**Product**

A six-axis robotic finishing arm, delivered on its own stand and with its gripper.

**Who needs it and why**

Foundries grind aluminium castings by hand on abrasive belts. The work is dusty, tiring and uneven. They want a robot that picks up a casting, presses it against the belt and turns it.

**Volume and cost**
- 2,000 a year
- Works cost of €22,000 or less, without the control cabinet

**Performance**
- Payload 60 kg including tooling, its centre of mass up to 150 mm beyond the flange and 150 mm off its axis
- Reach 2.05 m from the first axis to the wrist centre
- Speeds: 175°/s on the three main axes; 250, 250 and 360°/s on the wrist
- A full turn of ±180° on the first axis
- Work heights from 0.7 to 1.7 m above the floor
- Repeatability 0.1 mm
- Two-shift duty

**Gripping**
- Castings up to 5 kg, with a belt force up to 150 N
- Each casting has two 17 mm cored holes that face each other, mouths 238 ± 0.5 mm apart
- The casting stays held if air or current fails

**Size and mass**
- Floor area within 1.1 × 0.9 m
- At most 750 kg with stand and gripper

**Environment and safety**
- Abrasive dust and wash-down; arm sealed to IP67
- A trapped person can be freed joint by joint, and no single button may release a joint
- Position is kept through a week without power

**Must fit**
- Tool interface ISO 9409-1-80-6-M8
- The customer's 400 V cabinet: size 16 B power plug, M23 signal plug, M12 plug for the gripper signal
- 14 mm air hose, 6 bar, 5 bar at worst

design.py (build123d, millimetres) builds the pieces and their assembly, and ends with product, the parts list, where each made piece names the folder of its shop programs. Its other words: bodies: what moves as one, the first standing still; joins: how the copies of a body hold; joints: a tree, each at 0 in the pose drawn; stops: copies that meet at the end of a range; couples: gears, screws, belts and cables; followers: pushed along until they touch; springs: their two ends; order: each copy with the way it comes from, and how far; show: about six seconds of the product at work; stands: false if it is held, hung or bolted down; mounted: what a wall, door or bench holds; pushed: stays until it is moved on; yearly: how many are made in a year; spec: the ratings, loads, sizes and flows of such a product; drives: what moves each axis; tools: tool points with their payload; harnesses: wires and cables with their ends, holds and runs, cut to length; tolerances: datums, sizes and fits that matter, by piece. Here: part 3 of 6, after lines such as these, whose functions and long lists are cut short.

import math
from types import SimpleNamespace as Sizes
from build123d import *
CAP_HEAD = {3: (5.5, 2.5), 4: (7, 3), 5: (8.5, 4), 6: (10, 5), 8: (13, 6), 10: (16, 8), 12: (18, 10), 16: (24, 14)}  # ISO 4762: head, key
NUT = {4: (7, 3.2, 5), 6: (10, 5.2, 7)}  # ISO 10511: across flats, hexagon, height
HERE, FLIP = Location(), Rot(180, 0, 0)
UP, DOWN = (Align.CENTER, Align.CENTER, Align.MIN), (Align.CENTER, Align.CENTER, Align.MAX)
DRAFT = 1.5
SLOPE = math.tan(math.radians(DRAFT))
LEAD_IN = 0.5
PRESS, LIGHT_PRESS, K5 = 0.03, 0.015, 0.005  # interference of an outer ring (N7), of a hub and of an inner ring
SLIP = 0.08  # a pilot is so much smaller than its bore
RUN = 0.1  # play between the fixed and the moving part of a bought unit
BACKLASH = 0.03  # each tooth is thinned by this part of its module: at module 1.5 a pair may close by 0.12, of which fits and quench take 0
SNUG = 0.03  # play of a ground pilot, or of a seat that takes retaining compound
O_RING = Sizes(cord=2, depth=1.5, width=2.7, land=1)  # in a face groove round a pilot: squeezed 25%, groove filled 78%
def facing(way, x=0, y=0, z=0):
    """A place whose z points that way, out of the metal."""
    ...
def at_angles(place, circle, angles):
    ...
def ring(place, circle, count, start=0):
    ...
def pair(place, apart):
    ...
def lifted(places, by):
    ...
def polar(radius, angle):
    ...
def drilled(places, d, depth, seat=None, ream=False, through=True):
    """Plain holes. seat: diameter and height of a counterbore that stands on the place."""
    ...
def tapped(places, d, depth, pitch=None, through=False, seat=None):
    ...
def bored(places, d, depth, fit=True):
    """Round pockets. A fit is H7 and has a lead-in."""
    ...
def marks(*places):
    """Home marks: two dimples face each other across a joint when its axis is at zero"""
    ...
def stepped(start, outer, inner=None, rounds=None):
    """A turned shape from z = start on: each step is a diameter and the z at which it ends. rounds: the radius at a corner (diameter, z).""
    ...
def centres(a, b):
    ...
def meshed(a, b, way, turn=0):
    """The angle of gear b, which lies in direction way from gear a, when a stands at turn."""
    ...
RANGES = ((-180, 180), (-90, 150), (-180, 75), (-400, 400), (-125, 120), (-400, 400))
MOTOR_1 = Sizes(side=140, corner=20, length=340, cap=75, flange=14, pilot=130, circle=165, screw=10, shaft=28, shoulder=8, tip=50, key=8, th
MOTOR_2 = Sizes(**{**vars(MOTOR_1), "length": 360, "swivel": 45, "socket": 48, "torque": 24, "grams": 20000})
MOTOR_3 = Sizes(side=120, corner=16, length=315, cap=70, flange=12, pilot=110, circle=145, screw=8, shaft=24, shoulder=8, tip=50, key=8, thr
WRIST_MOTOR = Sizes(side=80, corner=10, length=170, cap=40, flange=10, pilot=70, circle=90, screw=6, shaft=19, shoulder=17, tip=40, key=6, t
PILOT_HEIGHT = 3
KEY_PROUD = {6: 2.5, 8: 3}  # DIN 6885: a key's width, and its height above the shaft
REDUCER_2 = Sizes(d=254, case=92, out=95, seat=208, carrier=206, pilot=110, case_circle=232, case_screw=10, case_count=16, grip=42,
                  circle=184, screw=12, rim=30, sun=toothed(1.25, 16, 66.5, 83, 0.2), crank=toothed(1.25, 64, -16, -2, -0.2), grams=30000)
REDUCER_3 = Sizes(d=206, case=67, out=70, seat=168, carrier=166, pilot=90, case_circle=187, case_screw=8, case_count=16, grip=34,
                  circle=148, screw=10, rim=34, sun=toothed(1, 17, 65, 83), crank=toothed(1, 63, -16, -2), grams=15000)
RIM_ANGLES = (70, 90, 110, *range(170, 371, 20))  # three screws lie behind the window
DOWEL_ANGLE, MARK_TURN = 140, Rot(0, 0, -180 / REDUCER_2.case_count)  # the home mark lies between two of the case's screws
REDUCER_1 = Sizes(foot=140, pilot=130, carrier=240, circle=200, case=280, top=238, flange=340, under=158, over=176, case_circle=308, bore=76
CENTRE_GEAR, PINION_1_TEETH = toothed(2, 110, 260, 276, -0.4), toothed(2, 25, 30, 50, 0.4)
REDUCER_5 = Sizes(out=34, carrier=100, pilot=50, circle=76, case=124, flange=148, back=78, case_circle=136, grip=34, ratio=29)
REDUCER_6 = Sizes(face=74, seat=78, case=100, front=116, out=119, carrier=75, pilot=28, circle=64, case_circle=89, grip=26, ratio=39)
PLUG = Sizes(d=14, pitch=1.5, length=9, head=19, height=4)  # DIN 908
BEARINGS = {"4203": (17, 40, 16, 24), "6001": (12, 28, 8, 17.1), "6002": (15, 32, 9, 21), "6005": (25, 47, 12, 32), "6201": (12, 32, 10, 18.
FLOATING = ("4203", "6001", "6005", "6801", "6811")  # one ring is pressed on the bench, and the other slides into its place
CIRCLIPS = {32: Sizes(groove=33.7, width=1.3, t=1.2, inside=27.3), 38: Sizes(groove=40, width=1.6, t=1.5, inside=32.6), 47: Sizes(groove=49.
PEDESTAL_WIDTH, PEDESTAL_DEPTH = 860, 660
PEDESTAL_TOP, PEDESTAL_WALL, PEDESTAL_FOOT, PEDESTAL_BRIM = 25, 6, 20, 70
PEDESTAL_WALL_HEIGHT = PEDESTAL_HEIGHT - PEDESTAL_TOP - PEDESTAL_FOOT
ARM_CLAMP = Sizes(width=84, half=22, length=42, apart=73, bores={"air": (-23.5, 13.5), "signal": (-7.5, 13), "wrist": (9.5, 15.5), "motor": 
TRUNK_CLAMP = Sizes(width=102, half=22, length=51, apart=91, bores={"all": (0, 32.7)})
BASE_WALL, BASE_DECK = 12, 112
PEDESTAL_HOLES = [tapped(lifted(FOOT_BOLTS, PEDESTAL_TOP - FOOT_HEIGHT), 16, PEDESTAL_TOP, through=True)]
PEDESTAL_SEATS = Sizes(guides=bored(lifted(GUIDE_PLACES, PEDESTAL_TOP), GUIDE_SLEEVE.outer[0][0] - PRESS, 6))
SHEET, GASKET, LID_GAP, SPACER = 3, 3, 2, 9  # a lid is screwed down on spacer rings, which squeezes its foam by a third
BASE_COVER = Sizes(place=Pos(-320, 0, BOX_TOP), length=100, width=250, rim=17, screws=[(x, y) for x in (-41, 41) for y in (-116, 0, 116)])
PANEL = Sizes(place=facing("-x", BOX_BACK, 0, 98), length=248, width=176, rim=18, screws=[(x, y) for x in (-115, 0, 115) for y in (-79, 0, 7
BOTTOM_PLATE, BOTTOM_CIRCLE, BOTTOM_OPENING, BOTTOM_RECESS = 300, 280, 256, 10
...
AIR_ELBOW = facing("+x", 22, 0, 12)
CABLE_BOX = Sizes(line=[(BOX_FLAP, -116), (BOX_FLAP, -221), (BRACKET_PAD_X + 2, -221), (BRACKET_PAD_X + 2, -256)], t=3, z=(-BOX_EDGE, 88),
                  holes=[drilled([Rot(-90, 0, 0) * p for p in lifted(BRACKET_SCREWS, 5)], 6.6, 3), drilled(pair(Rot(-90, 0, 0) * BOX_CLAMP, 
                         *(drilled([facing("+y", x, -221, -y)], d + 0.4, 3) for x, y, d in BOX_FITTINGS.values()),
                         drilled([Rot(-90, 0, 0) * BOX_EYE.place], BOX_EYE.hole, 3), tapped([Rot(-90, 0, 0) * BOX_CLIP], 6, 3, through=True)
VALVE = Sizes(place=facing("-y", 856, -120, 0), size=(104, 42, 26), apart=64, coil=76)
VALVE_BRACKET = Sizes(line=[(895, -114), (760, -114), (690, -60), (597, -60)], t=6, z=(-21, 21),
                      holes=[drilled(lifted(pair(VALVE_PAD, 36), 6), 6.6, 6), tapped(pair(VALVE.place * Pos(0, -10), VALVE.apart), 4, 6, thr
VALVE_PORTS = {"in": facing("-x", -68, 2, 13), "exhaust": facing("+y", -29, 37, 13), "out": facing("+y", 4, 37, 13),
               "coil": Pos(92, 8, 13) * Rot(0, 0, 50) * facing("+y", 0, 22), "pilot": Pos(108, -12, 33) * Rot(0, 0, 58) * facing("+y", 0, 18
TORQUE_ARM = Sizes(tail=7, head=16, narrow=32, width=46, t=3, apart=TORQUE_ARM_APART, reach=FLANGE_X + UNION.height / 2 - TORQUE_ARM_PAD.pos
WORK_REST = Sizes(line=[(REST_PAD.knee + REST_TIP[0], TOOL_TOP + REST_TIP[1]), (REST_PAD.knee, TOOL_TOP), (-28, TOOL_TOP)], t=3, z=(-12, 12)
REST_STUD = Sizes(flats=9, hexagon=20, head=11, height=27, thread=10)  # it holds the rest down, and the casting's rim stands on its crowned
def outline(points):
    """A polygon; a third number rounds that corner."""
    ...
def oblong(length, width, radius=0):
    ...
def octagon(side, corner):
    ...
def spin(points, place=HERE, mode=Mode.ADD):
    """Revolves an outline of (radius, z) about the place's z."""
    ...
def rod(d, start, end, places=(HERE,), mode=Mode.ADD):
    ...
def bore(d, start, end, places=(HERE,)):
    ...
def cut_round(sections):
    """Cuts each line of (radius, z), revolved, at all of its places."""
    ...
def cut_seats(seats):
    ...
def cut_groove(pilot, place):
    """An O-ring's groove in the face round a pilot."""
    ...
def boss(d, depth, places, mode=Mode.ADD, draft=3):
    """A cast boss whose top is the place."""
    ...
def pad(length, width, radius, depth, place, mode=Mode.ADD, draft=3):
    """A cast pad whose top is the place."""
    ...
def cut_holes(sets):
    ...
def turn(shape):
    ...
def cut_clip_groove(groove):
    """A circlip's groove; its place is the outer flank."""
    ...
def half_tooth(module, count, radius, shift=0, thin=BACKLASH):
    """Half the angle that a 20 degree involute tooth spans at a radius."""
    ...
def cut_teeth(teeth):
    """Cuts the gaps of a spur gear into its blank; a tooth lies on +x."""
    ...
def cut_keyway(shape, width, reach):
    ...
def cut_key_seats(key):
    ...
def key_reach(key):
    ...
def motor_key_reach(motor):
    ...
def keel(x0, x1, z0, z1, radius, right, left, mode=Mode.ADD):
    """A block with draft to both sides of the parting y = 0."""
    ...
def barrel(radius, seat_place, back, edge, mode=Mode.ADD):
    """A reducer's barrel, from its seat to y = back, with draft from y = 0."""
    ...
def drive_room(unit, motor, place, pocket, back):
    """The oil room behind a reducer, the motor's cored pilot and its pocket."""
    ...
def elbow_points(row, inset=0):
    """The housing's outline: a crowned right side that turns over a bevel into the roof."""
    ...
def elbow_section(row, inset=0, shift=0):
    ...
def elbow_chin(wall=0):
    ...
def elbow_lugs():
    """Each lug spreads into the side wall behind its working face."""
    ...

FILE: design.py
def elbow_body():
    with BuildPart() as body:
        loft([elbow_section(row) for row in ELBOW_ROWS])
        barrel(ELBOW_BARREL_R, SEAT_3, ELBOW_BARREL_BACK, 12)
        add(elbow_chin())
        keel(70, BRACKET_PAD_X + 4, -260, -222, 8, -88, 22)
        elbow_lugs()
        boss(20, 8, SIDE_MOUNTS, draft=50)
        for place, length in BAY_RIBS:
            pad(length, 7, 3, 6, place, draft=45)
    return body.part


def elbow_room(stock=0):
    """The cored inside; stock is left on the pads of the wrist motors."""
    with BuildPart() as wall:
        extrude(facing("+x", MOTOR_WALL.back) * oblong(400, 500), MOTOR_WALL.front - MOTOR_WALL.back)
        for seat in WRIST_MOTOR_SEATS:
            pad(WRIST_MOTOR.side, WRIST_MOTOR.side, 8, stock + 3, seat * FLIP * Pos(0, 0, stock))
        boss(42, 4, [REAR_LAY_SEAT], draft=30)
        bore(WRIST_MOTOR.pilot - 6, -10, 20, WRIST_MOTOR_SEATS)
    with BuildPart() as room:
        loft([elbow_section(row, ELBOW_WALL) for row in ELBOW_ROWS])
        for row, past in ((ELBOW_ROWS[0], -8), (ELBOW_ROWS[-1], 8)):
            extrude(elbow_section(row, ELBOW_WALL), past)
        add(elbow_chin(ELBOW_WALL) & Pos(BAY_FRONT + 105, 0) * Box(200, 400, 600, mode=Mode.PRIVATE))
        add(wall.part, mode=Mode.SUBTRACT)
        bore(2 * ELBOW_BARREL_R - 18, -170, 10, [SEAT_3])
        for places, d, depth in ((lifted(CASE_SCREWS, CASE_BACK - CASE_SCREW_SEAT), 23, 38), (HOUSING_DOWELS.places, 24, 22), (REAR_SCREWS, 18, REAR_BOSS), (SIDE_MOUNTS, 20, 18),
                                 ([ELBOW_EYE], LIFTING_EYE.boss, LIFTING_EYE.depth)):
            bore(d, -depth, 9, places)
        drive_room(REDUCER_3, MOTOR_3, SEAT_3, 87, ELBOW_BARREL_BACK)
        boss(GROMMET.face + 8, 8, [GROMMET.place * Pos(0, 0, -GROMMET.wall - GROMMET.stock) * FLIP], Mode.SUBTRACT, draft=30)
        rod(GROMMET.hole - 6, -16, 6, [GROMMET.place])
    return room.part


def make_elbow_housing():
    with BuildPart() as housing:
        add(elbow_body())
        add(elbow_room(), mode=Mode.SUBTRACT)
        extrude(facing("+x", BRACKET_PAD_X, -30, -241) * oblong(140, 56), 10, mode=Mode.SUBTRACT)
        cut_seats(ELBOW_SEATS)
        cut_holes(ELBOW_HOLES)
    return housing.part


def rear_cover_body():
    row = ELBOW_ROWS[0]
    with BuildPart() as skin:
        loft([elbow_section(row, inset, -depth) for depth, inset in REAR_COVER_ROWS])
    with BuildPart() as hollow:
        loft([elbow_section(row, 8), elbow_section(row, 12, COVER_WALL - REAR_COVER_DEPTH)], ruled=True)
        boss(18, REAR_COVER_DEPTH, [p * FLIP for p in REAR_SCREWS], Mode.SUBTRACT)
    return skin.part - hollow.part


def make_rear_cover():
    with BuildPart() as cover:
        add(rear_cover_body())
        cut_holes(REAR_COVER_HOLES)
    return cover.part


def gear_case_body():
    rim = outline(elbow_points(ELBOW_ROWS[-1])).outer_wire()
    points = [rim @ (k / 56) for k in range(56)]
    with BuildPart() as body:
        for x, radius, part in CASE_ROWS:
            with BuildSketch(Plane(facing("+x", x))):
                make_face(Edge.make_spline([p * (1 - part) + p.normalized() * (radius * part) for p in points], periodic=True, parameters=list(range(len(points) + 1))))
        loft()
        for place, (y, z) in zip(CASE_SCREWS, CASE_SCREWS_AT):  # a scallop over each screw
            outward = math.degrees(math.atan2(z, y))
            pad(64, 2 * SCALLOP_R + 1, SCALLOP_R, 116, place * Rot(0, 0, outward) * Pos(32 - SCALLOP_R, 0, CASE_SPOT_FACE[1]) * FLIP, Mode.SUBTRACT, draft=DRAFT)
        pad(56, 9, 4, 16, CASE_RIB, draft=20)
    return body.part


def gear_case_room():
    with BuildPart() as room:
        spin([(0, CASE_BACK - 8), (GEAR_ROOM_R, CASE_BACK - 8), (GEAR_ROOM_R - 1, GEAR_ROOM_FRONT, 2), (57, GEAR_ROOM_FRONT), (57, 230), (78, 240, 6), (78, 298, 6), (57, 308),
              (57, 337), (69, 337), (69, NOSE_FRONT + 8), (0, NOSE_FRONT + 8)], facing("+x"))
        spin([(0, CASE_BACK - 8), (LAY_ROOM_R, CASE_BACK - 8), (LAY_ROOM_R - 1, GEAR_ROOM_FRONT, 4), (0, GEAR_ROOM_FRONT)], facing("+x", 0, *LAY_AT))
    return room.part


def make_gear_case():
    with BuildPart() as case:
        add(gear_case_body())
        add(gear_case_room(), mode=Mode.SUBTRACT)
        cut_seats(GEAR_CASE_SEATS)
        cut_holes(GEAR_CASE_HOLES)
    return case.part


def forearm_section(x, half, bevel, wall=0):
    a = half - wall
    b = a - bevel + 0.6 * wall
    side = [(b, a - SLOPE * b, 8), (a, b, 8), (a, -b, 8), (b, -a + SLOPE * b, 8)]
    return facing("+x", x) * outline([(0, a), *side, (0, -a), *((-y, z, r) for y, z, r in side[::-1])])


def wrist_flange():
    y, z = WRIST_FLANGE.width / 2, WRIST_FLANGE.height / 2
    return outline([(0, z + 2), (-y, z, 14), (-y, -z, 14), (0, -z - 2), (y, -z, 14), (y, z, 14)])


def forearm_body():
    with BuildPart() as body:
        loft([forearm_section(*row) for row in FOREARM_ROWS])
        spin([(0, COLLAR_X), (COLLAR_R, COLLAR_X), (COLLAR_R, 400, 12), (70, 420, 30), (50, 462), (0, 462)], facing("+x"))
        back = FOREARM_END - WRIST_FLANGE.t
        with BuildPart():
            extrude(facing("+x", FOREARM_END) * wrist_flange(), -WRIST_FLANGE.t - 4)
            extrude(outline([(back - 3.5, 0), (back - 1.5, 80), (back + 30, 80), (back + 30, -80), (back - 1.5, -80)]), 80, both=True, mode=Mode.INTERSECT)
        for place, d, length in ((facing("-x", COLLAR_X), SPINDLE_PILOT, SPIGOT_LENGTH), (facing("+x", FOREARM_END), WRIST_PILOT, FOREARM_NOSE - FOREARM_END)):
            r = (d - SLIP) / 2
            spin([(0, 0), (r, 0), (r, length - LEAD_IN), (r - LEAD_IN, length), (0, length)], place)
        pad(58, 40, 6, 14, VALVE_PAD, draft=15)
        boss(20, 12, [FOREARM_CLIP_PAD], draft=15)
    return body.part


def forearm_room():
    with BuildPart() as room:
        loft([forearm_section(*row, FOREARM_WALL) for row in FOREARM_ROWS])
        rod(200, 404, FOREARM_END - WRIST_FLANGE.t - 2, [facing("+x")], Mode.INTERSECT)
        rod(54, COLLAR_X - SPIGOT_LENGTH - 8, 410, [facing("+x")])
        rod(34, 740, FOREARM_NOSE + 8, [facing("+x")])
        bore(LIFTING_EYE.boss, -LIFTING_EYE.depth, 9, [FOREARM_EYE])
    return room.part


def make_forearm():
    with BuildPart() as forearm:
        add(forearm_body())
        add(forearm_room(), mode=Mode.SUBTRACT)
        extrude([place * Pos(30, 0) * oblong(60, 160) for place in WRIST_SCREW_FLATS], 4, mode=Mode.SUBTRACT)
        cut_seats(FOREARM_SEATS)
        cut_holes(FOREARM_HOLES)
    return forearm.part


def cheek_outline(radius, half, less=0, back=WRIST_BACK):
    radius, half, back = radius - less, half - less, back + less
    sweep, corner = CHEEK_SWEEP + less, max(TAIL_CORNER - less / 4, 5)
    angle = 180 - math.degrees(math.asin((half + sweep) / (radius + sweep)))
    (x, y), knee = polar(radius, angle), polar(radius + sweep, angle)[0]
    with BuildSketch() as sketch:
        with BuildLine():
            ThreePointArc((x, -y), (radius, 0), (x, y))
            RadiusArc((x, y), (knee, half), sweep)
            FilletPolyline((knee, half), (back, half), (back, -half), (knee, -half), radius=corner)
            RadiusArc((knee, -half), (x, -y), sweep)
        make_face()
    return sketch.sketch.face()


def wrist_body():
    right, left = CHEEKS.values()
    rows = ((-WRIST_HALF, right), (0, [size + SLOPE * WRIST_HALF for size in right]), (SLOT_HALF + 3, LEFT_CHEEK_ROOT), (WRIST_HALF, left))
    with BuildPart() as body:
        loft([facing("-y", y=y) * cheek_outline(*cheek, back=WRIST_BACK - 0.5) for y, cheek in rows], ruled=True)
        split(bisect_by=Plane.YZ.offset(WRIST_BACK))
    return body.part


def wrist_slot():
    """The gap between the cheeks, in which the tilt housing swings."""
    tilt = -RANGES[4][0]
    x, (dx, dz) = -SLOT_CLEAR / polar(1, tilt)[1], polar(140, tilt)
    with BuildPart() as slot:
        extrude(Plane.XZ * outline([(x, 0, 20), (x + dx, dz), (120, dz), (120, -dz), (x + dx, -dz)]), SLOT_HALF, both=True)
    return slot.part


def cut_cheek_pockets():
    for side, cheek in CHEEKS.items():
        loft([facing(side) * Pos(0, 0, y) * cheek_outline(*cheek, CHEEK_RIM - g) for y, g in ((POCKET_FLOOR + 2, -0.5), (WRIST_HALF + 6, 0.3))], ruled=True, mode=Mode.SUBTRACT)


def wrist_room():
    """The cored chamber of the mitre gears."""
    with BuildPart() as room:
        spin([(0, -80), (24, -80), (24, -40), (28, -36), (28, 36), (24, 40), (24, 80), (0, 80)], facing("-y", CROSS_X))
        rod(55, WRIST_BACK - 8, CROSS_X, [facing("+x")])
    return room.part

def make_wrist_body():
    with BuildPart() as wrist:
        add(wrist_body())
        cut_cheek_pockets()
        add([wrist_slot(), wrist_room()], mode=Mode.SUBTRACT)
        cut_seats(WRIST_SEATS)
        cut_holes(WRIST_HOLES)
    return wrist.part


def wrist_cover_body(cheek):
    with BuildPart() as cover:
        loft([Pos(0, 0, z) * cheek_outline(*cheek, less) for z, less in COVER_ROWS])
        loft([Pos(0, 0, z) * cheek_outline(*cheek, less) for z, less in COVER_ROOM_ROWS], ruled=True, mode=Mode.SUBTRACT)
        boss(24, 5, [COVER_PLUG * Pos(0, 0, -PLUG.length - 0.5) * FLIP], draft=30)
    return cover.part


def wrist_cover(side):
    with BuildPart() as cover:
        add(wrist_cover_body(CHEEKS[side]))
        cut_holes(WRIST_COVER_HOLES[side])
    return cover.part


def make_right_wrist_cover():
    return wrist_cover("-y")


def make_left_wrist_cover():
    return wrist_cover("+y")


def tilt_body():
    with BuildPart() as body:
        rod(2 * TILT_R, -REDUCER_5.out, TILT_SIDE, [facing("+y")])
        extrude(facing("+x") * outline([(-32, 0), (-30, -46, 16), (45, -46, 26), (47, 0), (45, 46, 26), (-30, 46, 16)]), TILT_HEAD + 2)
        spin([(0, TILT_HEAD - 5), (TILT_R, TILT_HEAD + 1), (TILT_R, TILT_FACE), (0, TILT_FACE)], facing("+x"))
        pad(20, 36, 5, -TORQUE_ARM_PAD.position.Z, TORQUE_ARM_PAD)
    return body.part


def tilt_room():
    with BuildPart() as room:
        spin([(0, -21), (22, -21, 4), (29, 30), (29, TILT_SIDE + 8), (0, TILT_SIDE + 8)], facing("+y"))
        spin([(0, 0), (17, 0), (17, 42), (24, 48), (24, REDUCER_6.face + 8), (0, REDUCER_6.face + 8)], facing("+x"))
    return room.part


def make_tilt_housing():
    with BuildPart() as housing:
        add(tilt_body())
        add(tilt_room(), mode=Mode.SUBTRACT)
        cut_seats(TILT_SEATS)
        cut_holes(TILT_HOLES)
    return housing.part


# ---------------------------------------------------------------- gears, shafts and other turned pieces
def turned(shape, teeth=None, keyway=None, key=None, holes=(), groove=None):
    with BuildPart() as piece:
        turn(shape)
        if groove:
            cut_clip_groove(groove)
        if keyway:
            cut_keyway(shape, *keyway)
        if key:
            cut_key_seats(key)
        cut_holes(holes)
        if teeth:
            cut_teeth(teeth)
    return piece.part


def sleeve_pinion(shape, teeth, motor, holes=()):
    """A pinion smaller than its motor's shaft: the key lies in a slot of its sleeve."""
    with BuildPart() as pinion:
        turn(shape)
        with BuildSketch(Plane(facing("+x", 0, 0, shape.start))):
            SlotOverall(2 * (motor.tip - 1 - shape.start), motor.key, rotation=90)
        extrude(amount=motor.shaft, mode=Mode.SUBTRACT)
        cut_holes(holes)
        cut_teeth(teeth)
    return pinion.part


def make_pinion_1():
    return turned(PINION_1, PINION_1_TEETH, (MOTOR_1.key, motor_key_reach(MOTOR_1)))


def make_pinion_2():
    return sleeve_pinion(PINION_2, REDUCER_2.sun, MOTOR_2, PINION_2_HOLES)


def make_pinion_3():
    return sleeve_pinion(PINION_3, REDUCER_3.sun, MOTOR_3, PINION_3_HOLES)


def make_pinion_4():
    return turned(PINION_4, PINION_4_TEETH, holes=PINION_4_HOLES)


def make_wrist_pinion():
    return turned(WRIST_PINION, WRIST_PINION_TEETH, (WRIST_MOTOR.key, motor_key_reach(WRIST_MOTOR)))


def make_layshaft():
    return turned(LAYSHAFT, LAY_PINION_TEETH, key=LAY_KEY)


def make_lay_wheel():
    return turned(LAY_WHEEL, LAY_WHEEL_TEETH, (LAY_KEY.width, key_reach(LAY_KEY)))


def make_wheel_4():
    return turned(WHEEL_4, WHEEL_4_TEETH, holes=WHEEL_4_HOLES)


def make_wheel_5():
    return turned(WHEEL_5, WHEEL_5_TEETH, (HOLLOW_KEY.width, key_reach(HOLLOW_KEY)))


def make_wheel_6():
    return turned(WHEEL_6, WHEEL_6_TEETH, holes=WHEEL_6_HOLES)


def make_spindle():
    return turned(SPINDLE, holes=SPINDLE_HOLES)


def long_shaft(shape, key=None):
    with BuildPart() as shaft:
        for steps, mode in ((shape.outer, Mode.ADD), (shape.inner, Mode.SUBTRACT)):
            for start, (d, end) in zip([shape.start, *(z for _, z in steps)], steps):
                if d:
                    rod(d, start, end, mode=mode)
        chamfer([face.outer_wire().edge() for face in (shaft.faces().sort_by(Axis.Z)[k] for k in (0, -1))], 0.3)
        if key:
            cut_key_seats(key)
    return shaft.part


def make_hollow_shaft():
    return long_shaft(HOLLOW_SHAFT, HOLLOW_KEY)


def make_inner_shaft():
    return long_shaft(INNER_SHAFT)


def make_rear_journal():
    return turned(REAR_JOURNAL, holes=REAR_JOURNAL_HOLES)


def make_front_journal():
    return turned(FRONT_JOURNAL, holes=FRONT_JOURNAL_HOLES)


def make_cartridge():
    return turned(CARTRIDGE, holes=CARTRIDGE_HOLES)


def make_bearing_spacer():
    return turned(BEARING_SPACER)


def setting_shim(inside, outside, screws, d):
    with BuildPart() as shim:
        rod(outside, 0, SET_SHIM)
        bore(inside + 0.6, 0, SET_SHIM)
        bore(d, 0, SET_SHIM, screws)
    return shim.part


def make_cartridge_shim():
    return setting_shim(CARTRIDGE_SEAT, CARTRIDGE.outer[1][0], lifted(CARTRIDGE_SCREWS, -POCKET_FLOOR), 4.5)


def make_reducer_6_shim():
    return setting_shim(REDUCER_6.seat, REDUCER_6.case, ring(HERE, REDUCER_6.case_circle, 8, 22.5), 5.5)


def make_cross_shaft():
    return turned(CROSS_SHAFT, key=CROSS_KEY, holes=CROSS_SHAFT_HOLES)


def make_cheek_pinion():
    return turned(CHEEK_PINION, CHEEK_PINION_TEETH, (CROSS_KEY.width, key_reach(CROSS_KEY)), holes=PULLER_HOLES)


def make_cheek_wheel():
    return turned(CHEEK_WHEEL, CHEEK_WHEEL_TEETH, (CROSS_KEY.width, key_reach(CROSS_KEY)), holes=PULLER_HOLES)


def make_side_gear():
    return turned(SIDE_GEAR, SIDE_GEAR_TEETH, (CROSS_KEY.width, key_reach(CROSS_KEY)), holes=PULLER_HOLES)


def make_idler():
    return turned(IDLER, SIDE_GEAR_TEETH, groove=IDLER_GROOVE)


def make_idler_stud():
    return turned(IDLER_STUD, groove=STUD_GROOVE)


def make_tool_flange():
    return turned(FLANGE, holes=FLANGE_HOLES)


def make_cable_sleeve():
    return turned(SLEEVE, holes=SLEEVE_HOLES)


def make_sleeve_liner():
    r, tip, t = LINER.d / 2, LINER.d / 2 - LINER.taper, LINER.wall
    with BuildPart() as liner:
        spin([(r - t, 0, LINER.bell + t), (LINER.flange / 2, 0), (LINER.flange / 2, t), (r, t, LINER.bell), (tip, LINER.length), (tip - t, LINER.length, LINER.lip)])
        with BuildSketch():
            with PolarLocations((LINER.flange + SLEEVE_CIRCLE) / 4 + 2, len(LINER_SCREWS)):
                RectangleRounded((SLEEVE_CIRCLE - LINER.flange) / 2 + 10, LINER.ear, 2)
        extrude(amount=t)
        bore(4.5, 0, t, ring(HERE, SLEEVE_CIRCLE, len(LINER_SCREWS)))
    return liner.part


def make_stop_pin():
    return turned(STOP_PIN, holes=STOP_PIN_HOLES)


def make_gland():
    return turned(GLAND)


def make_piston():
    return turned(PISTON, holes=PISTON_HOLES)


def rack_gaps():
    """The middle of each gap, on the pitch line."""
    m = JAW_PINION_TEETH.module
    return [(RACK.at[0], RACK.at[1] - RACK.d / 2 + m, k * math.pi * m - BEAM.length / 2) for k in RACK.gaps]


def make_jaw_rack():
    m, slope = JAW_PINION_TEETH.module, math.tan(math.radians(20))
    flank = [(depth, m * (math.pi / 2 + BACKLASH) / 2 - slope * depth) for depth in (-1.25 * m, 1.25 * m)]
    with BuildPart() as rack:
        rod(RACK.d - RACK.play, RACK.start, RACK.end, [Pos(*RACK.at)])
        chamfer(rack.edges().filter_by(GeomType.CIRCLE), 0.3)
        extrude([facing("+x", *at) * outline(flank + [(u, -v) for u, v in flank[::-1]]) for at in rack_gaps()], RACK.d, both=True, mode=Mode.SUBTRACT)
        cut_holes(RACK_HOLES)
    return rack.part


def make_jaw_pinion():
    return turned(JAW_PINION, JAW_PINION_TEETH)


def make_pinion_cap():
    return turned(PINION_CAP)


def make_grip_spring():
    return annulus(GRIP_SPRING.outer - 2 * GRIP_SPRING.wire, GRIP_SPRING.outer, GRIP_SPRING.fitted)


def make_grip_tip():
    return turned(GRIP_TIP, holes=GRIP_TIP_HOLES)


# ---------------------------------------------------------------- plates, bent sheet, blocks and boards
def flat(face, t, holes=(), windows=()):
    with BuildPart() as plate:
        extrude(face, t, dir=(0, 0, 1))
        for window in windows:
            extrude(window, t, dir=(0, 0, 1), mode=Mode.SUBTRACT)
        cut_holes(holes)
    return plate.part


def folded(sheet):
    """Sheet bent along its line, with an inside radius of one thickness."""
    points = [Vector(p) for p in sheet.line]
    lefts = [(b - a).normalized().rotate(Axis.Z, 90) for a, b in zip(points, points[1:])]
    near, far = [], []
    for point, before, after in zip(points, [lefts[0], *lefts], [*lefts, lefts[-1]]):
        bend = before.cross(after).Z
        radii = (0, 0) if abs(bend) < 0.001 else (sheet.t, 2 * sheet.t) if bend < 0 else (2 * sheet.t, sheet.t)
        across = point + (before + after) * (sheet.t / (1 + before.dot(after)))
        near.append((point.X, point.Y, radii[0]))
        far.append((across.X, across.Y, radii[1]))
    with BuildPart() as piece:
        extrude(Pos(0, 0, sheet.z[0]) * outline(near + far[::-1]), sheet.z[1] - sheet.z[0], dir=(0, 0, 1))
        corners = [points[k] + lefts[k] * (sheet.t / 2) + Vector(0, 0, z) for k in (0, -1) for z in sheet.z]
        fillet([min(piece.edges(), key=lambda edge: (edge.center() - corner).length) for corner in corners], SHEET_CORNER)
        cut_holes(sheet.holes)
    return piece.part


def through(points, d, t):
    return drilled([Pos(x, y, t) for x, y in points], d, t)


def make_pedestal_foot():
    x, y = PEDESTAL_WIDTH / 2 + PEDESTAL_BRIM, PEDESTAL_DEPTH / 2 + PEDESTAL_BRIM
    anchors = [(i * (x - 35), j * (y - 35)) for i in (-1, 0, 1) for j in (-1, 0, 1) if i or j]
    return flat(oblong(2 * x, 2 * y, 20), PEDESTAL_FOOT, [through(anchors, 22, PEDESTAL_FOOT)], [oblong(PEDESTAL_WIDTH - 80, PEDESTAL_DEPTH - 80, 40)])


def make_pedestal_front():
    return flat(oblong(PEDESTAL_WIDTH, PEDESTAL_WALL_HEIGHT), PEDESTAL_WALL)


def make_pedestal_side():
    return flat(oblong(PEDESTAL_DEPTH - 2 * PEDESTAL_WALL, PEDESTAL_WALL_HEIGHT), PEDESTAL_WALL)


def make_pedestal_top():
    with BuildPart() as top:
        extrude(oblong(PEDESTAL_WIDTH, PEDESTAL_DEPTH), PEDESTAL_TOP)
        cut_holes(PEDESTAL_HOLES)
        cut_seats(PEDESTAL_SEATS)
    return top.part


def make_bottom_plate():
    with BuildPart() as plate:
        rod(BOTTOM_PLATE, 0, SHEET)
        cut_holes([drilled(ring(Pos(0, 0, SHEET), BOTTOM_CIRCLE, 6, 30), 6.6, SHEET), drilled(DRAINS, 10, SHEET)])
    return plate.part


def make_base_cover():
    return flat(oblong(BASE_COVER.length, BASE_COVER.width, 8), SHEET, [through(BASE_COVER.screws, 6.6, SHEET), *BASE_COVER_HOLES])


def make_connector_panel():
    x, y = BRAKE_BOARD.at
    holes = [through(PANEL.screws, 6.6, SHEET), through([(x + u, y + v) for u, v in BRAKE_BOARD.buttons], BUTTON_HOLE, SHEET),
             *(through([(u, v)], d + 0.4, SHEET) for u, v, d in ROUND_SOCKETS.values()), *PANEL_HOLES,
             drilled([Pos(*POWER_SOCKET.at) * Pos(u, v, SHEET) for u, v in POWER_SOCKET.screws], 4.5, SHEET)]
    return flat(oblong(PANEL.length, PANEL.width, 8), SHEET, holes, [Pos(*POWER_SOCKET.at) * oblong(*POWER_SOCKET.cut, 3)])


def make_button_guard():
    (first, _), *_, (last, _), (enable, _) = BRAKE_BOARD.buttons
    windows = [Pos((first + last) / 2, 0) * SlotCenterToCenter(last - first, BUTTON_GUARD.opening).face()]
    return flat(oblong(BUTTON_GUARD.length, BUTTON_GUARD.width, 6), BUTTON_GUARD.t, [through([(enable, 0)], BUTTON_GUARD.opening, BUTTON_GUARD.t)], windows)


def gasket(lid):
    return flat(oblong(lid.length, lid.width, 8), GASKET, [through(lid.screws, SPACER, GASKET)], [oblong(lid.length - 2 * lid.rim, lid.width - 2 * lid.rim, 10)])


def make_cover_gasket():
    return gasket(BASE_COVER)


def make_panel_gasket():
    return gasket(PANEL)


def make_rear_gasket():
    holes = through([(p.position.Y, p.position.Z) for p in REAR_SCREWS], SPACER, GASKET)
    return flat(outline(elbow_points(ELBOW_ROWS[0])), GASKET, [holes], [outline(elbow_points(ELBOW_ROWS[0], REAR_GASKET_RIM))])


def make_rating_plate():
    return flat(oblong(RATING_PLATE.length, RATING_PLATE.width, 3), RATING_PLATE.t)


def make_zero_mark():
    return flat(oblong(ZERO_MARK.length, ZERO_MARK.width, 5), ZERO_MARK.t)


def make_torque_arm():
    side = [(-TORQUE_ARM.tail, TORQUE_ARM.narrow / 2, 5), (TORQUE_ARM.reach / 2, TORQUE_ARM.width / 2, 60), (TORQUE_ARM.reach + TORQUE_ARM.head, TORQUE_ARM.width / 2, 5)]
    face = outline(side + [(x, -y, radius) for x, y, radius in side[::-1]])
    return flat(face, TORQUE_ARM.t, [through([(0, side * TORQUE_ARM.apart / 2) for side in (-1, 1)], 5.5, TORQUE_ARM.t), through([(TORQUE_ARM.reach, 0)], 5.5, TORQUE_ARM.t)])


def make_cable_mast():
    (x, y), u, v, head = MAST.head, MAST.half, MAST.edge, TRUNK_CLAMP.width / 2 + 3
    corners = [(-u, v), (u, v), (u, -v), (x + head, y + v), (x + head, y - v), (x - head, y - v), (-u, -v)]
    return flat(outline([(*corner, SHEET_CORNER) for corner in corners]), MAST.t, MAST_HOLES)


def make_cable_guard():
    return folded(CABLE_GUARD)


def make_gauge_bracket():
    return folded(GAUGE_BRACKET)


def make_cable_tray():
    return folded(CABLE_TRAY)


def make_cable_box():
    return folded(CABLE_BOX)


def make_valve_bracket():
    return folded(VALVE_BRACKET)


def make_work_rest():
    return folded(WORK_REST)


def clamp_section(clamp):
    with BuildSketch() as section:
        add(Pos(0, clamp.half / 2) * oblong(clamp.width, clamp.half, 1))
        for x, d in clamp.bores.values():
            with Locations((x, clamp.half)):
                Circle(d / 2, mode=Mode.SUBTRACT)
    return section.sketch.face()


def clamp_holes(clamp):
    return [drilled(pair(Pos(0, 0, clamp.half), clamp.apart), 6.6, clamp.half)]


def clamp_half(clamp):
    with BuildPart() as half:
        extrude(Plane.XZ * clamp_section(clamp), clamp.length / 2, both=True)
        cut_holes(clamp_holes(clamp))
    return half.part


def make_arm_clamp():
    return clamp_half(ARM_CLAMP)


def make_trunk_clamp():
    return clamp_half(TRUNK_CLAMP)


def make_damper():
    with BuildPart() as damper:
        extrude(oblong(DAMPER.side, DAMPER.side, 7), DAMPER.height, taper=5)
        spin([(0, 0), (DAMPER.bush[1] / 2 + 0.4, 0), (DAMPER.bush[1] / 2 + 0.6, DAMPER.floor), (9, DAMPER.floor), (10, DAMPER.height), (0, DAMPER.height)], mode=Mode.SUBTRACT)
    return damper.part


def post_section(play=0):
    return oblong(POST.side - play, POST.side - play, POST.corner)


def make_tool_plate():
    with BuildPart() as plate:
        extrude(Pos(0, 0, UNION.height) * octagon(TOOL_PLATE.side, TOOL_PLATE.corner), TOOL_PLATE.t)
        extrude(POST_ENDS[0] * post_section(), -POST.tenon, mode=Mode.SUBTRACT)
        cut_holes(TOOL_PLATE_HOLES)
    return plate.part


def make_gripper_post():
    with BuildPart() as post:
        extrude(Pos(POST.x, 0, TOOL_TOP + LEAD_IN) * oblong(POST.side, POST.side), POST.height - 2 * LEAD_IN)
        for place in POST_ENDS:
            extrude(place * post_section(POST.play), -POST.tenon - LEAD_IN)
        cut_holes(POST_HOLES)
    return post.part

def make_gripper_beam():
    with BuildPart() as beam:
        extrude(Pos(BEAM.x, 0, BEAM_UNDER) * oblong(BEAM.length, BEAM.width), BEAM.height)
        extrude(POST_ENDS[1] * post_section(), -POST.tenon, mode=Mode.SUBTRACT)
        cut_seats(BEAM_SEATS)
        cut_round([(BORE_LEAD_IN[::-1], CYLINDER_PLACES)])
        cut_holes([*BEAM_HOLES, RACK_WAYS])
    return beam.part


def circuit_board(board):
    return flat(oblong(board.length, board.width), BOARD, [through(board.screws, 3.2, BOARD)])


def make_brake_board():
    return circuit_board(BRAKE_BOARD)


def make_measuring_board():
    return circuit_board(MEASURING_BOARD)


# ---------------------------------------------------------------- bought units and standard parts
def rotor_line(motor, play=0):
    """Shaft, magnets and brake disc, as (radius, z)."""
    r, core, end = motor.shaft / 2 + 2 + play, motor.side / 4 + play, motor.cap - motor.length
    return [(0, end - 20 - play), (r, end - 20 - play), (r, end + 12 - play), (core + 8, end + 12 - play), (core + 8, end + 18 + play), (r, end + 18 + play),
            (r, end + 40 - play), (core, end + 40 - play), (core, -25 + play), (r, -25 + play), (r, motor.shoulder)]


def motor_sockets(motor):
    """The mouths of the power and the resolver socket."""
    if motor.swivel is None:
        return [facing("+x", -20, y, -motor.length - 9) for y in (13, -13)]
    return [Pos(motor.side / 2 + abs(y), 0, motor.cap / 2 - motor.length) * Rot(-motor.swivel, 0, 0) * Pos(0, y, 20) for y in (motor.socket / 2, -15)]


def motor_stator(motor):
    with BuildPart() as stator:
        extrude(octagon(motor.side, motor.corner), -motor.length)
        bore(2 * motor.screw, -motor.length, 0, ring(HERE, motor.circle, 4, 45))
        extrude(oblong(motor.side, motor.side, motor.screw), -motor.flange)
        rod(motor.pilot - SNUG, 0, PILOT_HEIGHT)
        cut_groove(motor.pilot, HERE)
        bore(1.1 * motor.screw, -motor.flange, 0, ring(HERE, motor.circle, 4, 45))
        sides = ring(HERE, motor.side, 4)
        with Locations(*lifted(sides, motor.cap - motor.length)):
            Box(3, motor.side, 2, mode=Mode.SUBTRACT)  # seam of the connection cap
        with Locations(*lifted(sides, -40)):
            Box(5, motor.side / 3, motor.length / 2, align=DOWN, mode=Mode.SUBTRACT)
            with Locations((0, -0.25 * motor.side), (0, 0.25 * motor.side)):
                Box(5, 4, motor.length / 2, align=DOWN, mode=Mode.SUBTRACT)
        for place, size in zip(motor_sockets(motor), [(26, 18, 14)] * 2 if motor.swivel is None else [(motor.socket, motor.socket, 40), (30, 30, 40)]):
            with Locations(place):
                Box(*size, align=DOWN)
        spin([*rotor_line(motor, RUN / 2), (0, motor.shoulder)], mode=Mode.SUBTRACT)
    return stator.part


def motor_rotor(motor):
    with BuildPart() as rotor:
        r = motor.shaft / 2
        spin([*rotor_line(motor), (r, motor.shoulder), (r, motor.tip - LEAD_IN), (r - LEAD_IN, motor.tip), (0, motor.tip)])
        if motor.key:
            with BuildSketch(Plane(facing("+x", 0, 0, (motor.shoulder + motor.tip) / 2))):
                SlotOverall(motor.tip - motor.shoulder - 4, motor.key, rotation=90)
            extrude(amount=r + KEY_PROUD[motor.key])
        else:
            cut_seats(Sizes(shank=bored(Pos(0, 0, motor.tip), motor.bore, motor.bore_depth)))
        cut_holes(rotor_holes(motor))
    return rotor.part


def rotor_holes(motor):
    return [tapped([Pos(0, 0, motor.tip)], motor.thread, 22) if motor.key else tapped([Pos(0, 0, motor.tip - motor.bore_depth)], motor.thread, 12)]


def carrier_line(radius, start, end, play=0):
    """A carrier with the two main bearings on it, as (radius, z)."""
    r, races = radius + play, []
    for z in (start + 6, end - 14):
        races += [(r, z - play), (r + 2, z - play), (r + 2, z + 5 + play), (r, z + 5 + play)]
    return [(0, start - 20 * bool(play)), (r, start - 20 * bool(play)), *races, (r, end + play), (0, end + play)]


def crank_places(unit):
    apart = centres(unit.sun, unit.crank)
    return [Pos(*polar(apart, way)) * Rot(0, 0, meshed(unit.sun, unit.crank, way)) for way in (0, 120, 240)]


def crank_line(unit, play=0):
    r = unit.crank.tip / 7 + play
    return [(0, unit.crank.end), (r, unit.crank.end), (r, 20 - play), (r + 5, 20 - play), (r + 5, unit.case - 24 + play), (r, unit.case - 24 + play), (r, unit.case - 10 + play), (0, unit.case - 10 + play)]


def case_screws(unit):
    return ring(Pos(0, 0, unit.grip), unit.case_circle, unit.case_count)


def carrier_holes(unit):
    return [tapped(at_angles(Pos(0, 0, unit.out), unit.circle, RIM_ANGLES), unit.screw, 2 * unit.screw), drilled(at_angles(Pos(0, 0, unit.out), unit.circle, [DOWEL_ANGLE]), 10, 12)]


def reducer_case(unit):
    with BuildPart() as case:
        r = unit.d / 2
        spin([(0, -6), ((unit.seat - SLIP) / 2, -6), ((unit.seat - SLIP) / 2, 0), (r - 2, 0), (r, 2), (r, unit.case, 2), (0, unit.case)])
        bore(2 * centres(unit.sun, unit.crank) + unit.crank.tip + 3, -6, 2)
        spin([(r, max(z, 1)) for r, z in carrier_line(unit.carrier / 2, 2, unit.out, RUN / 2)], mode=Mode.SUBTRACT)
        cut_groove(unit.seat, FLIP)
        cut_holes([drilled(case_screws(unit), unit.case_screw + 1, unit.grip, seat=(CAP_HEAD[unit.case_screw][0] + 1, unit.case)), marks(MARK_TURN * facing("-x", -r, 0, unit.case - 6))])
    return case.part


def reducer_carrier(unit):
    with BuildPart() as carrier:
        spin(carrier_line(unit.carrier / 2, 2, unit.out))
        rod(unit.pilot - SLIP, unit.out, unit.out + 6)
        bore(26, 0, 16)
        for place in crank_places(unit):
            spin(crank_line(unit, RUN / 2), place, Mode.SUBTRACT)
        cut_holes(carrier_holes(unit))
    return carrier.part


def reducer_crank(unit):
    with BuildPart() as crank:
        rod(unit.crank.tip, unit.crank.start, unit.crank.end)
        spin(crank_line(unit))
        cut_teeth(unit.crank)
    return crank.part


def centre_gear_line(play=0):
    return [(0, 205 - play), (50 + play, 205 - play), (50 + play, 220 + play), (45 + play, 220 + play), (45 + play, CENTRE_GEAR.start), (0, CENTRE_GEAR.start)]


CARRIER_1_HOLES = [tapped(lifted(CARRIER_SCREWS, BASE_DECK - REDUCER_1.foot), 12, 26), tapped(lifted(SLEEVE_SCREWS, -SLEEVE_FLANGE), 5, 12),
                   drilled([OIL_DRAIN.port * FLIP], OIL_DRAIN.d, REDUCER_1.top - REDUCER_1.foot), drilled([facing("-y", 0, -REDUCER_1.carrier / 2 - 2, REDUCER_1.under - 1.5)], 4, 17)]
OUTPUT_6_HOLES = [tapped(FLANGE_SCREWS, 6, 14), drilled([FLANGE_DOWEL], 6, 9)]
UNION_PORT = Rot(0, 0, 172) * facing("+x", UNION.stator / 2 + 20, 0, 14)
UNION_ROTOR_HOLES = [drilled(ring(Pos(0, 0, UNION.height), TOOL_CIRCLE, 6, 30), 9, UNION.height), tapped([Pos(*at, UNION.height) for at in UNION.ports], 10, 10, 1), drilled([Pos(TOOL_CIRCLE / 2, 0, UNION.height)], 8, UNION.height)]
UNION_STATOR_HOLES = [tapped([facing("-y", 0, TORQUE_ARM_PAD.position.Z, UNION.height / 2)], 5, 8, through=True)]


def reducer_1_case():
    with BuildPart() as case:
        unit = REDUCER_1
        turn(stepped(unit.under - 10, [(unit.case - 10, unit.under), (unit.flange, unit.over), (unit.case - SLIP, unit.top)]))
        spin(carrier_line(unit.carrier / 2, unit.foot + 8, unit.top - 3, RUN / 2), mode=Mode.SUBTRACT)
        spin(centre_gear_line(1), mode=Mode.SUBTRACT)
        cut_groove(unit.case, Pos(0, 0, unit.over))
        cut_holes([drilled(lifted(CASE_1_SCREWS, unit.over - unit.under), 13.5, unit.over - unit.under)])
    return case.part


def reducer_1_carrier():
    with BuildPart() as carrier:
        unit = REDUCER_1
        spin(carrier_line(unit.carrier / 2, unit.foot + 8, unit.top - 3))
        turn(stepped(unit.foot - 6, [(unit.pilot - SLIP, unit.foot), (unit.carrier, unit.foot + 10)]))
        bore(unit.bore, unit.foot - 6, unit.top)
        spin(centre_gear_line(RUN / 2), mode=Mode.SUBTRACT)
        cut_holes(CARRIER_1_HOLES)
    return carrier.part


def centre_gear():
    with BuildPart() as gear:
        spin(centre_gear_line())
        rod(CENTRE_GEAR.tip, CENTRE_GEAR.start, CENTRE_GEAR.end)
        bore(REDUCER_1.bore, 200, CENTRE_GEAR.end)
        cut_teeth(CENTRE_GEAR)
    return gear.part


def eccentric_line(start, end, play=0):
    """The input shaft inside a wrist reducer, with its eccentrics."""
    way = math.copysign(1, end - start)
    return [(0, start), (10 + play, start), (10 + play, start + way * (12 - play)), (15 + play, start + way * (12 - play)), (15 + play, end + way * play), (0, end + way * play)]


def reducer_5_case():
    with BuildPart() as case:
        unit = REDUCER_5
        turn(stepped(unit.out + 2, [(unit.case - SLIP, POCKET_FLOOR), (unit.flange, unit.back)]))
        spin(carrier_line(unit.carrier / 2, unit.out, unit.back, RUN / 2), mode=Mode.SUBTRACT)
        cut_holes([drilled(ring(Pos(0, 0, unit.back), unit.case_circle, 12, 15), 5.5, 8)])
    return case.part


def reducer_5_output():
    with BuildPart() as output:
        unit = REDUCER_5
        spin(carrier_line(unit.carrier / 2, unit.out, unit.back))
        rod(unit.pilot - SLIP, unit.out - 4, unit.out)
        spin(eccentric_line(unit.back, unit.out + 8, RUN / 2), mode=Mode.SUBTRACT)
        cut_holes([drilled(ring(Pos(0, 0, unit.out + unit.grip), unit.circle, 6, 30), 9, unit.grip, seat=(14, 12))])
    return output.part


def reducer_5_input():
    with BuildPart() as shaft:
        spin(eccentric_line(REDUCER_5.back, REDUCER_5.out + 8))
        turn(stepped(REDUCER_5.back - 2, [(19, CHEEK_WHEEL.start), (15, CHEEK_WHEEL.end)]))
        cut_key_seats(CROSS_KEY)
        cut_holes(CROSS_SHAFT_HOLES[1:])
    return shaft.part


def reducer_6_case():
    with BuildPart() as case:
        unit = REDUCER_6
        turn(stepped(unit.face - 4, [(unit.seat - SLIP, unit.face), (unit.case, unit.front)]))
        spin([(r, max(z, unit.face + 3)) for r, z in carrier_line(unit.carrier / 2, unit.face + 4, unit.out, RUN / 2)], mode=Mode.SUBTRACT)
        bore(20 + RUN, unit.face - 4, unit.face + 4)
        cut_holes([drilled(ring(Pos(0, 0, unit.face + unit.grip), unit.case_circle, 8, 22.5), 5.5, unit.grip, seat=(9, 20)),
                   marks(facing("-x", -unit.case / 2, 0, CHEEKS["-y"][0] + 6), facing("+x", unit.case / 2, 0, unit.front - 4))])
    return case.part


def reducer_6_output():
    with BuildPart() as output:
        unit = REDUCER_6
        spin(carrier_line(unit.carrier / 2, unit.face + 4, unit.out))
        rod(unit.pilot - SLIP, unit.out, unit.out + 4)
        spin(eccentric_line(unit.face, unit.out - 12, RUN / 2), mode=Mode.SUBTRACT)
        cut_holes(OUTPUT_6_HOLES)
    return output.part


def reducer_6_input():
    with BuildPart() as shaft:
        spin(eccentric_line(REDUCER_6.face, REDUCER_6.out - 12))
        turn(stepped(CROSS_SHAFT.start, [(12, MITRE_BACK), (19, REDUCER_6.face - 4), (20, REDUCER_6.face + 2)]))
        cut_holes(CROSS_SHAFT_HOLES[:1])
    return shaft.part


def mitre_gear(gear, hub, hole, back):
    """A straight mitre gear; its cone's apex is the origin, and its hub ends at z = back."""
    m, cone, s = gear.module, gear.module * gear.count / math.sqrt(2), math.sqrt(0.5)
    virtual, toe = gear.count / s, 1 - gear.face / cone
    heel = [(s * (cone + k * m), s * (cone - k * m), half_tooth(m, virtual, cone + k * m) / s) for k in (-1.25, -0.6, 0, 0.5, 1)]
    tooth = [(r / z, -a) for r, z, a in heel] + [(r / z, a) for r, z, a in heel[::-1]]
    star = [(slope, 360 * n / gear.count + a) for n in range(gear.count) for slope, a in tooth]
    (root_r, root_z, _), (tip_r, tip_z, _) = heel[0], heel[-1]
    with BuildPart() as mitre:
        loft([Pos(0, 0, z) * outline([polar(slope * z, a) for slope, a in star]) for z in (toe * tip_z - 1, root_z + 1)], ruled=True)
        spin([(0, toe * root_z + 0.5), (toe * root_r - 0.5, toe * root_z + 0.5), (toe * tip_r + 0.5, toe * tip_z - 0.5), (tip_r + 0.5, tip_z - 0.5), (root_r - 0.5, root_z + 0.5), (0, root_z + 0.5)], mode=Mode.INTERSECT)
        rod(hub[0], root_z, back - 1)
        rod(hub[1], root_z, back)
        bore(hole, 0, back)
        if back == MITRE_BACK:
            cut_holes([drilled([facing("+x", hub[0] / 2, 0, MITRE_PIN)], 4, hub[0])])
        else:
            cut_keyway(stepped(0, [(hole, back)]), HOLLOW_KEY.width, key_reach(HOLLOW_KEY))
    return mitre.part


def annulus(inside, outside, height):
    with BuildPart() as piece:
        rod(outside, 0, height)
        bore(inside, 0, height)
    return piece.part


def o_ring(inside, cord=O_RING.cord):
    with BuildPart() as seal:
        Torus((inside + cord) / 2, cord / 2)
    return seal.part


def ball_track(name, play, mode):
    *_, width, between = BEARINGS[name]
    if name in FLOATING:
        with Locations((0, 0, width / 2)):
            Torus(between / 2, min(2, between / 16) + play, mode=mode)


def inner_ring(name):
    inside, _, width, between = BEARINGS[name]
    with BuildPart() as piece:
        rod(between, 0, width)
        bore(inside, 0, width)
        ball_track(name, 0, Mode.ADD)
    return piece.part


def outer_ring(name):
    _, outside, width, between = BEARINGS[name]
    with BuildPart() as piece:
        rod(outside, 0, width)
        bore(between + RUN, 0, width)
        ball_track(name, SLIP, Mode.SUBTRACT)
    return piece.part


def cap_screw(d, length):
    head, key = CAP_HEAD[d]
    with BuildPart() as screw:
        spin([(0, -length), (d / 2 - 0.4, -length), (d / 2, 0.4 - length), (d / 2, 0), (head / 2, 0), (head / 2, 0.9 * d), (head / 2 - 0.1 * d, d), (0, d)])
        with BuildSketch(Plane.XY.offset(d)):
            RegularPolygon(key / 2, 6, major_radius=False)
        extrude(amount=-0.55 * d, mode=Mode.SUBTRACT)
    return screw.part


def pin(d, length):
    return turned(stepped(0, [(d, length)]))


def diamond_pin(d, shank, head, play=0.01):
    """Its head is relieved along x, so that it only clocks a piece that a pilot or a round pin centres."""
    with BuildPart() as piece:
        turn(stepped(-shank, [(d + LIGHT_PRESS, 0), (d - play, head)]))
        for side in (1, -1):
            relief = [(0.1 * d, 0.5 * d), (0.38 * d, 0), (0.1 * d, -0.5 * d), (d, -0.5 * d), (d, 0.5 * d)]
            extrude(outline([(side * x, y) for x, y in relief]), head, mode=Mode.SUBTRACT)
    return piece.part


def parallel_key(key):
    with BuildPart() as piece:
        with BuildSketch():
            SlotOverall(key.length, key.width, rotation=90)
        extrude(amount=key.width)
    return piece.part


def screw_plug():
    with BuildPart() as plug:
        turn(stepped(-PLUG.length, [(PLUG.d, 0), (PLUG.head, PLUG.height)]))
        with BuildSketch(Plane.XY.offset(PLUG.height)):
            RegularPolygon(3, 6, major_radius=False)
        extrude(amount=-7, mode=Mode.SUBTRACT)
    return plug.part


def nylon_nut(d):
    flats, hexagon, height = NUT[d]
    with BuildPart() as nut:
        with BuildSketch():
            RegularPolygon(flats / 2, 6, major_radius=False)
        extrude(amount=hexagon)
        rod(0.9 * flats, hexagon, height)
        bore(d, 0, height)
    return nut.part


def lock_nut(d):
    with BuildPart() as nut:
        with BuildSketch():
            RegularPolygon(d / 2 + 2, 6, major_radius=False)
            Circle(d / 2, mode=Mode.SUBTRACT)
        extrude(amount=4)
    return nut.part


def bulkhead(d, elbow=False):
    """A socket or air fitting that goes through a wall: collar on z = 0, thread downward."""
    with BuildPart() as socket:
        turn(stepped(-BULKHEAD_THREAD, [(d, 0), (d + 6, 4), (d - 2, ARM_CLAMP.half + 9 if elbow else 18)]))
        if elbow:
            rod(d - 3, 0, ELBOW_FITTING, [facing("-y", z=ARM_CLAMP.half)])
            bore(5, 0, ELBOW_FITTING, [facing("-y", z=ARM_CLAMP.half)])
        else:
            bore(d - 6, 5, 18)
        bore(6, -BULKHEAD_THREAD, ARM_CLAMP.half + 5)
    return socket.part


def power_socket():
    with BuildPart() as socket:
        length, width = POWER_SOCKET.cut
        extrude(oblong(*POWER_SOCKET.flange, 4), 4)
        extrude(oblong(length - 1, width - 1, 3), 26, both=True)
        extrude(Pos(0, 0, 12) * oblong(length - 8, width - 8, 2), 14, mode=Mode.SUBTRACT)
        cut_holes([through(POWER_SOCKET.screws, 4.5, 4)])
    return socket.part


def earth_bar():
    side = EARTH_BAR.side
    ways = [Pos(EARTH_BAR.pitch * (k - (EARTH_BAR.ways - 1) / 2), 0) for k in range(EARTH_BAR.ways)]
    with BuildPart() as bar:
        Box(EARTH_BAR.length, side, side, align=UP)
        rod(5.5, side, side + 3, ways)
        bore(4.5, -side, side, [p * facing("-y", z=side / 2) for p in ways])
        bore(6.6, 0, side, pair(HERE, EARTH_BAR.length - side))
    return bar.part


def battery():
    with BuildPart() as pack:
        extrude(oblong(*BATTERY.size[:2], 5), BATTERY.size[2])
        extrude(Pos(0, 0, STANDOFF - SHEET) * oblong(58, 14, 3), BOARD)
        bore(3.4, 0, STANDOFF, [Pos(*at) for at in BATTERY.screws])
    return pack.part


def bulkhead_grommet():
    """The clamp presses its flange home. It squeezes the harness, which is potted into one round plug where it passes."""
    lip = BULKHEAD.hole + 3
    return turned(stepped(-BULKHEAD.t - 3, [(lip, -BULKHEAD.t), (BULKHEAD.hole + BULKHEAD.squeeze, 0), (lip, BULKHEAD.flange)], [(TRUNK_CLAMP.bores["all"][1], BULKHEAD.flange)]))


def valve():
    length, height, depth = VALVE.size
    with BuildPart() as body:
        extrude(oblong(length, height, 2), depth)
        extrude(Pos((length + VALVE.coil) / 2 - 1, 2, 1) * oblong(VALVE.coil, 36, 4), depth - 2)  # pilot and solenoid
        rod(14, 0, VALVE.coil + 8, [facing("+x", length / 2, 10, depth / 2)])
        rod(12, -20, 0, list(VALVE_PORTS.values()))
        rod(13, -12, 7, [Pos((VALVE_PORTS["pilot"] * Pos(0, 0, -18)).position)])  # its elbow
        cut_holes([drilled(pair(Pos(0, -10, depth), VALVE.apart), 4.5, depth)])
    return body.part


def line_clip():
    """Its screw lies on z, and the lines run along x."""
    (y, z), half = LINE_CLIP.at, LINE_CLIP.width / 2
    with BuildPart() as clip:
        extrude(Plane.YZ * outline([(-half, 0), (half, 0), (y - 4, 4), (half + 1, z - 5), (half - 1, LINE_CLIP.t), (-half, LINE_CLIP.t)]), half, both=True)
        rod(LINE_CLIP.outside, -half, half, [facing("+x", 0, y, z)])
        bore(LINE_CLIP.bore, -half, half, [facing("+x", 0, y, z)])
        bore(6.4, 0, LINE_CLIP.t)
    return clip.part


def hose_strap():
    """It is drawn tight round the forearm. Its saddle grips the valve's supply hose and cable in one eye, and both exhaust hoses in the other."""
    (x0, half0, bevel0), (x1, half1, bevel1) = FOREARM_ROWS[1:3]
    first, last = HOSE_STRAP.eyes

    def sections(width, wall):
        return [forearm_section(x, half0 + (half1 - half0) * (x - x0) / (x1 - x0), (bevel0 + bevel1) / 2, wall) for x in (HOSE_STRAP.x - width / 2, HOSE_STRAP.x + width / 2)]

    with BuildPart() as strap:
        loft(sections(HOSE_STRAP.width, -HOSE_STRAP.t), ruled=True)
        extrude(facing("+y", (first + last) / 2, *HOSE_STRAP.saddle) * Pos(0, 9) * oblong(last - first + 2 * HOSE_STRAP.rim, 2 * HOSE_STRAP.rim + 18, 10), HOSE_STRAP.side / 2, both=True)
        loft(sections(3 * HOSE_STRAP.width, 0), ruled=True, mode=Mode.SUBTRACT)
        bore(HOSE_STRAP.bore, -HOSE_STRAP.side, HOSE_STRAP.side, [facing("+y", x, *HOSE_STRAP.saddle) for x in HOSE_STRAP.eyes])
    return strap.part


def union_line(play=0):
    r, h = UNION.rotor / 2 + play, UNION.height
    return [(0, 0), (r, 0), (r, 5 - play), (r + 3, 5 - play), (r + 3, 10 + play), (r, 10 + play), (r, h), (0, h)]


def union_rotor():
    with BuildPart() as rotor:
        spin(union_line())
        turn(stepped(-5, [(FLANGE.inner[-1][0] - SLIP, 2)]))
        cut_holes(UNION_ROTOR_HOLES)
    return rotor.part


def union_stator():
    with BuildPart() as stator:
        turn(stepped(-UNION.skirt, [(UNION.stator, UNION.height - 1)], [(FLANGE.outer[0][0] + 2, 1), (0, UNION.height - 1)]))
        rod(13, -23, 0, [UNION_PORT])
        rod(16, -6, 0, UNION_STATOR_HOLES[0].places)
        spin(union_line(RUN / 2), mode=Mode.SUBTRACT)
        cut_holes(UNION_STATOR_HOLES)
    return stator.part


def push_fitting():
    return turned(stepped(-4, [(5, 0), (12, FITTING_HEIGHT - 3), (10, FITTING_HEIGHT)], [(2.5, 5), (4, FITTING_HEIGHT)]))


def long_fitting():
    with BuildPart() as fitting:
        turn(stepped(-7, [(10, 0), (13, LONG_FITTING - 4), (11, LONG_FITTING)], [(4, LONG_FITTING)]))
        with BuildSketch(Plane.XY.offset(TOOL_PLATE.t + 4)):
            RegularPolygon(7, 6, major_radius=False, rotation=30)
            Circle(4, mode=Mode.SUBTRACT)
        extrude(amount=12)
    return fitting.part


def air_elbow():
    with BuildPart() as fitting:
        turn(stepped(-12, [(6, 0), (13, 19)]))
        rod(12, -AIR_ELBOW.position.X, 0, [AIR_ELBOW])
        bore(4, -12, AIR_ELBOW.position.Z + 3)
        bore(3.5, -AIR_ELBOW.position.X, 0, [AIR_ELBOW])
    return fitting.part


def rest_stud():
    with BuildPart() as stud:
        with BuildSketch():
            RegularPolygon(REST_STUD.flats / 2, 6, major_radius=False)
        extrude(amount=REST_STUD.hexagon)
        turn(stepped(-REST_STUD.thread, [(5, REST_STUD.hexagon), (REST_STUD.head, REST_STUD.height)], rounds={(REST_STUD.head, REST_STUD.height): 4}))
    return stud.part


def lifting_eye():
    with BuildPart() as eye:
        turn(stepped(-LIFTING_EYE.length, [(LIFTING_EYE.d, 0), (LIFTING_EYE.collar, LIFTING_EYE.height)]))
        with Locations(facing("+x", z=LIFTING_EYE.height + LIFTING_EYE.ring - 2)):
            Torus(LIFTING_EYE.ring, LIFTING_EYE.wire)
    return eye.part


def breather():
    return turned(stepped(-4, [(5, 0), (8, 3)], [(2.5, 1), (0, 3)]))


def open_ring(inside, outside, t, gap):
    with BuildPart() as clip:
        with BuildSketch():
            Circle(outside / 2)
            Circle(inside / 2, mode=Mode.SUBTRACT)
            with Locations((0, outside / 2)):
                Rectangle(gap, outside / 2, mode=Mode.SUBTRACT)
        extrude(amount=-t)
    return clip.part


def circlip(d):
    """It lies under z = 0, the outer flank of its groove."""
    size = CIRCLIPS[d]
    return open_ring(size.inside, size.groove, size.t, d / 4)


def v_ring():
    r, lip, top = V_RING.bore / 2, V_RING.lip / 2, V_RING.height
    with BuildPart() as seal:
        spin([(r, top), (r, 3), (lip - 0.8, 0), (lip, 0), (lip, 0.8), (r + 2, 4), (lip - 1, 4), (lip - 1, top)])
    return seal.part
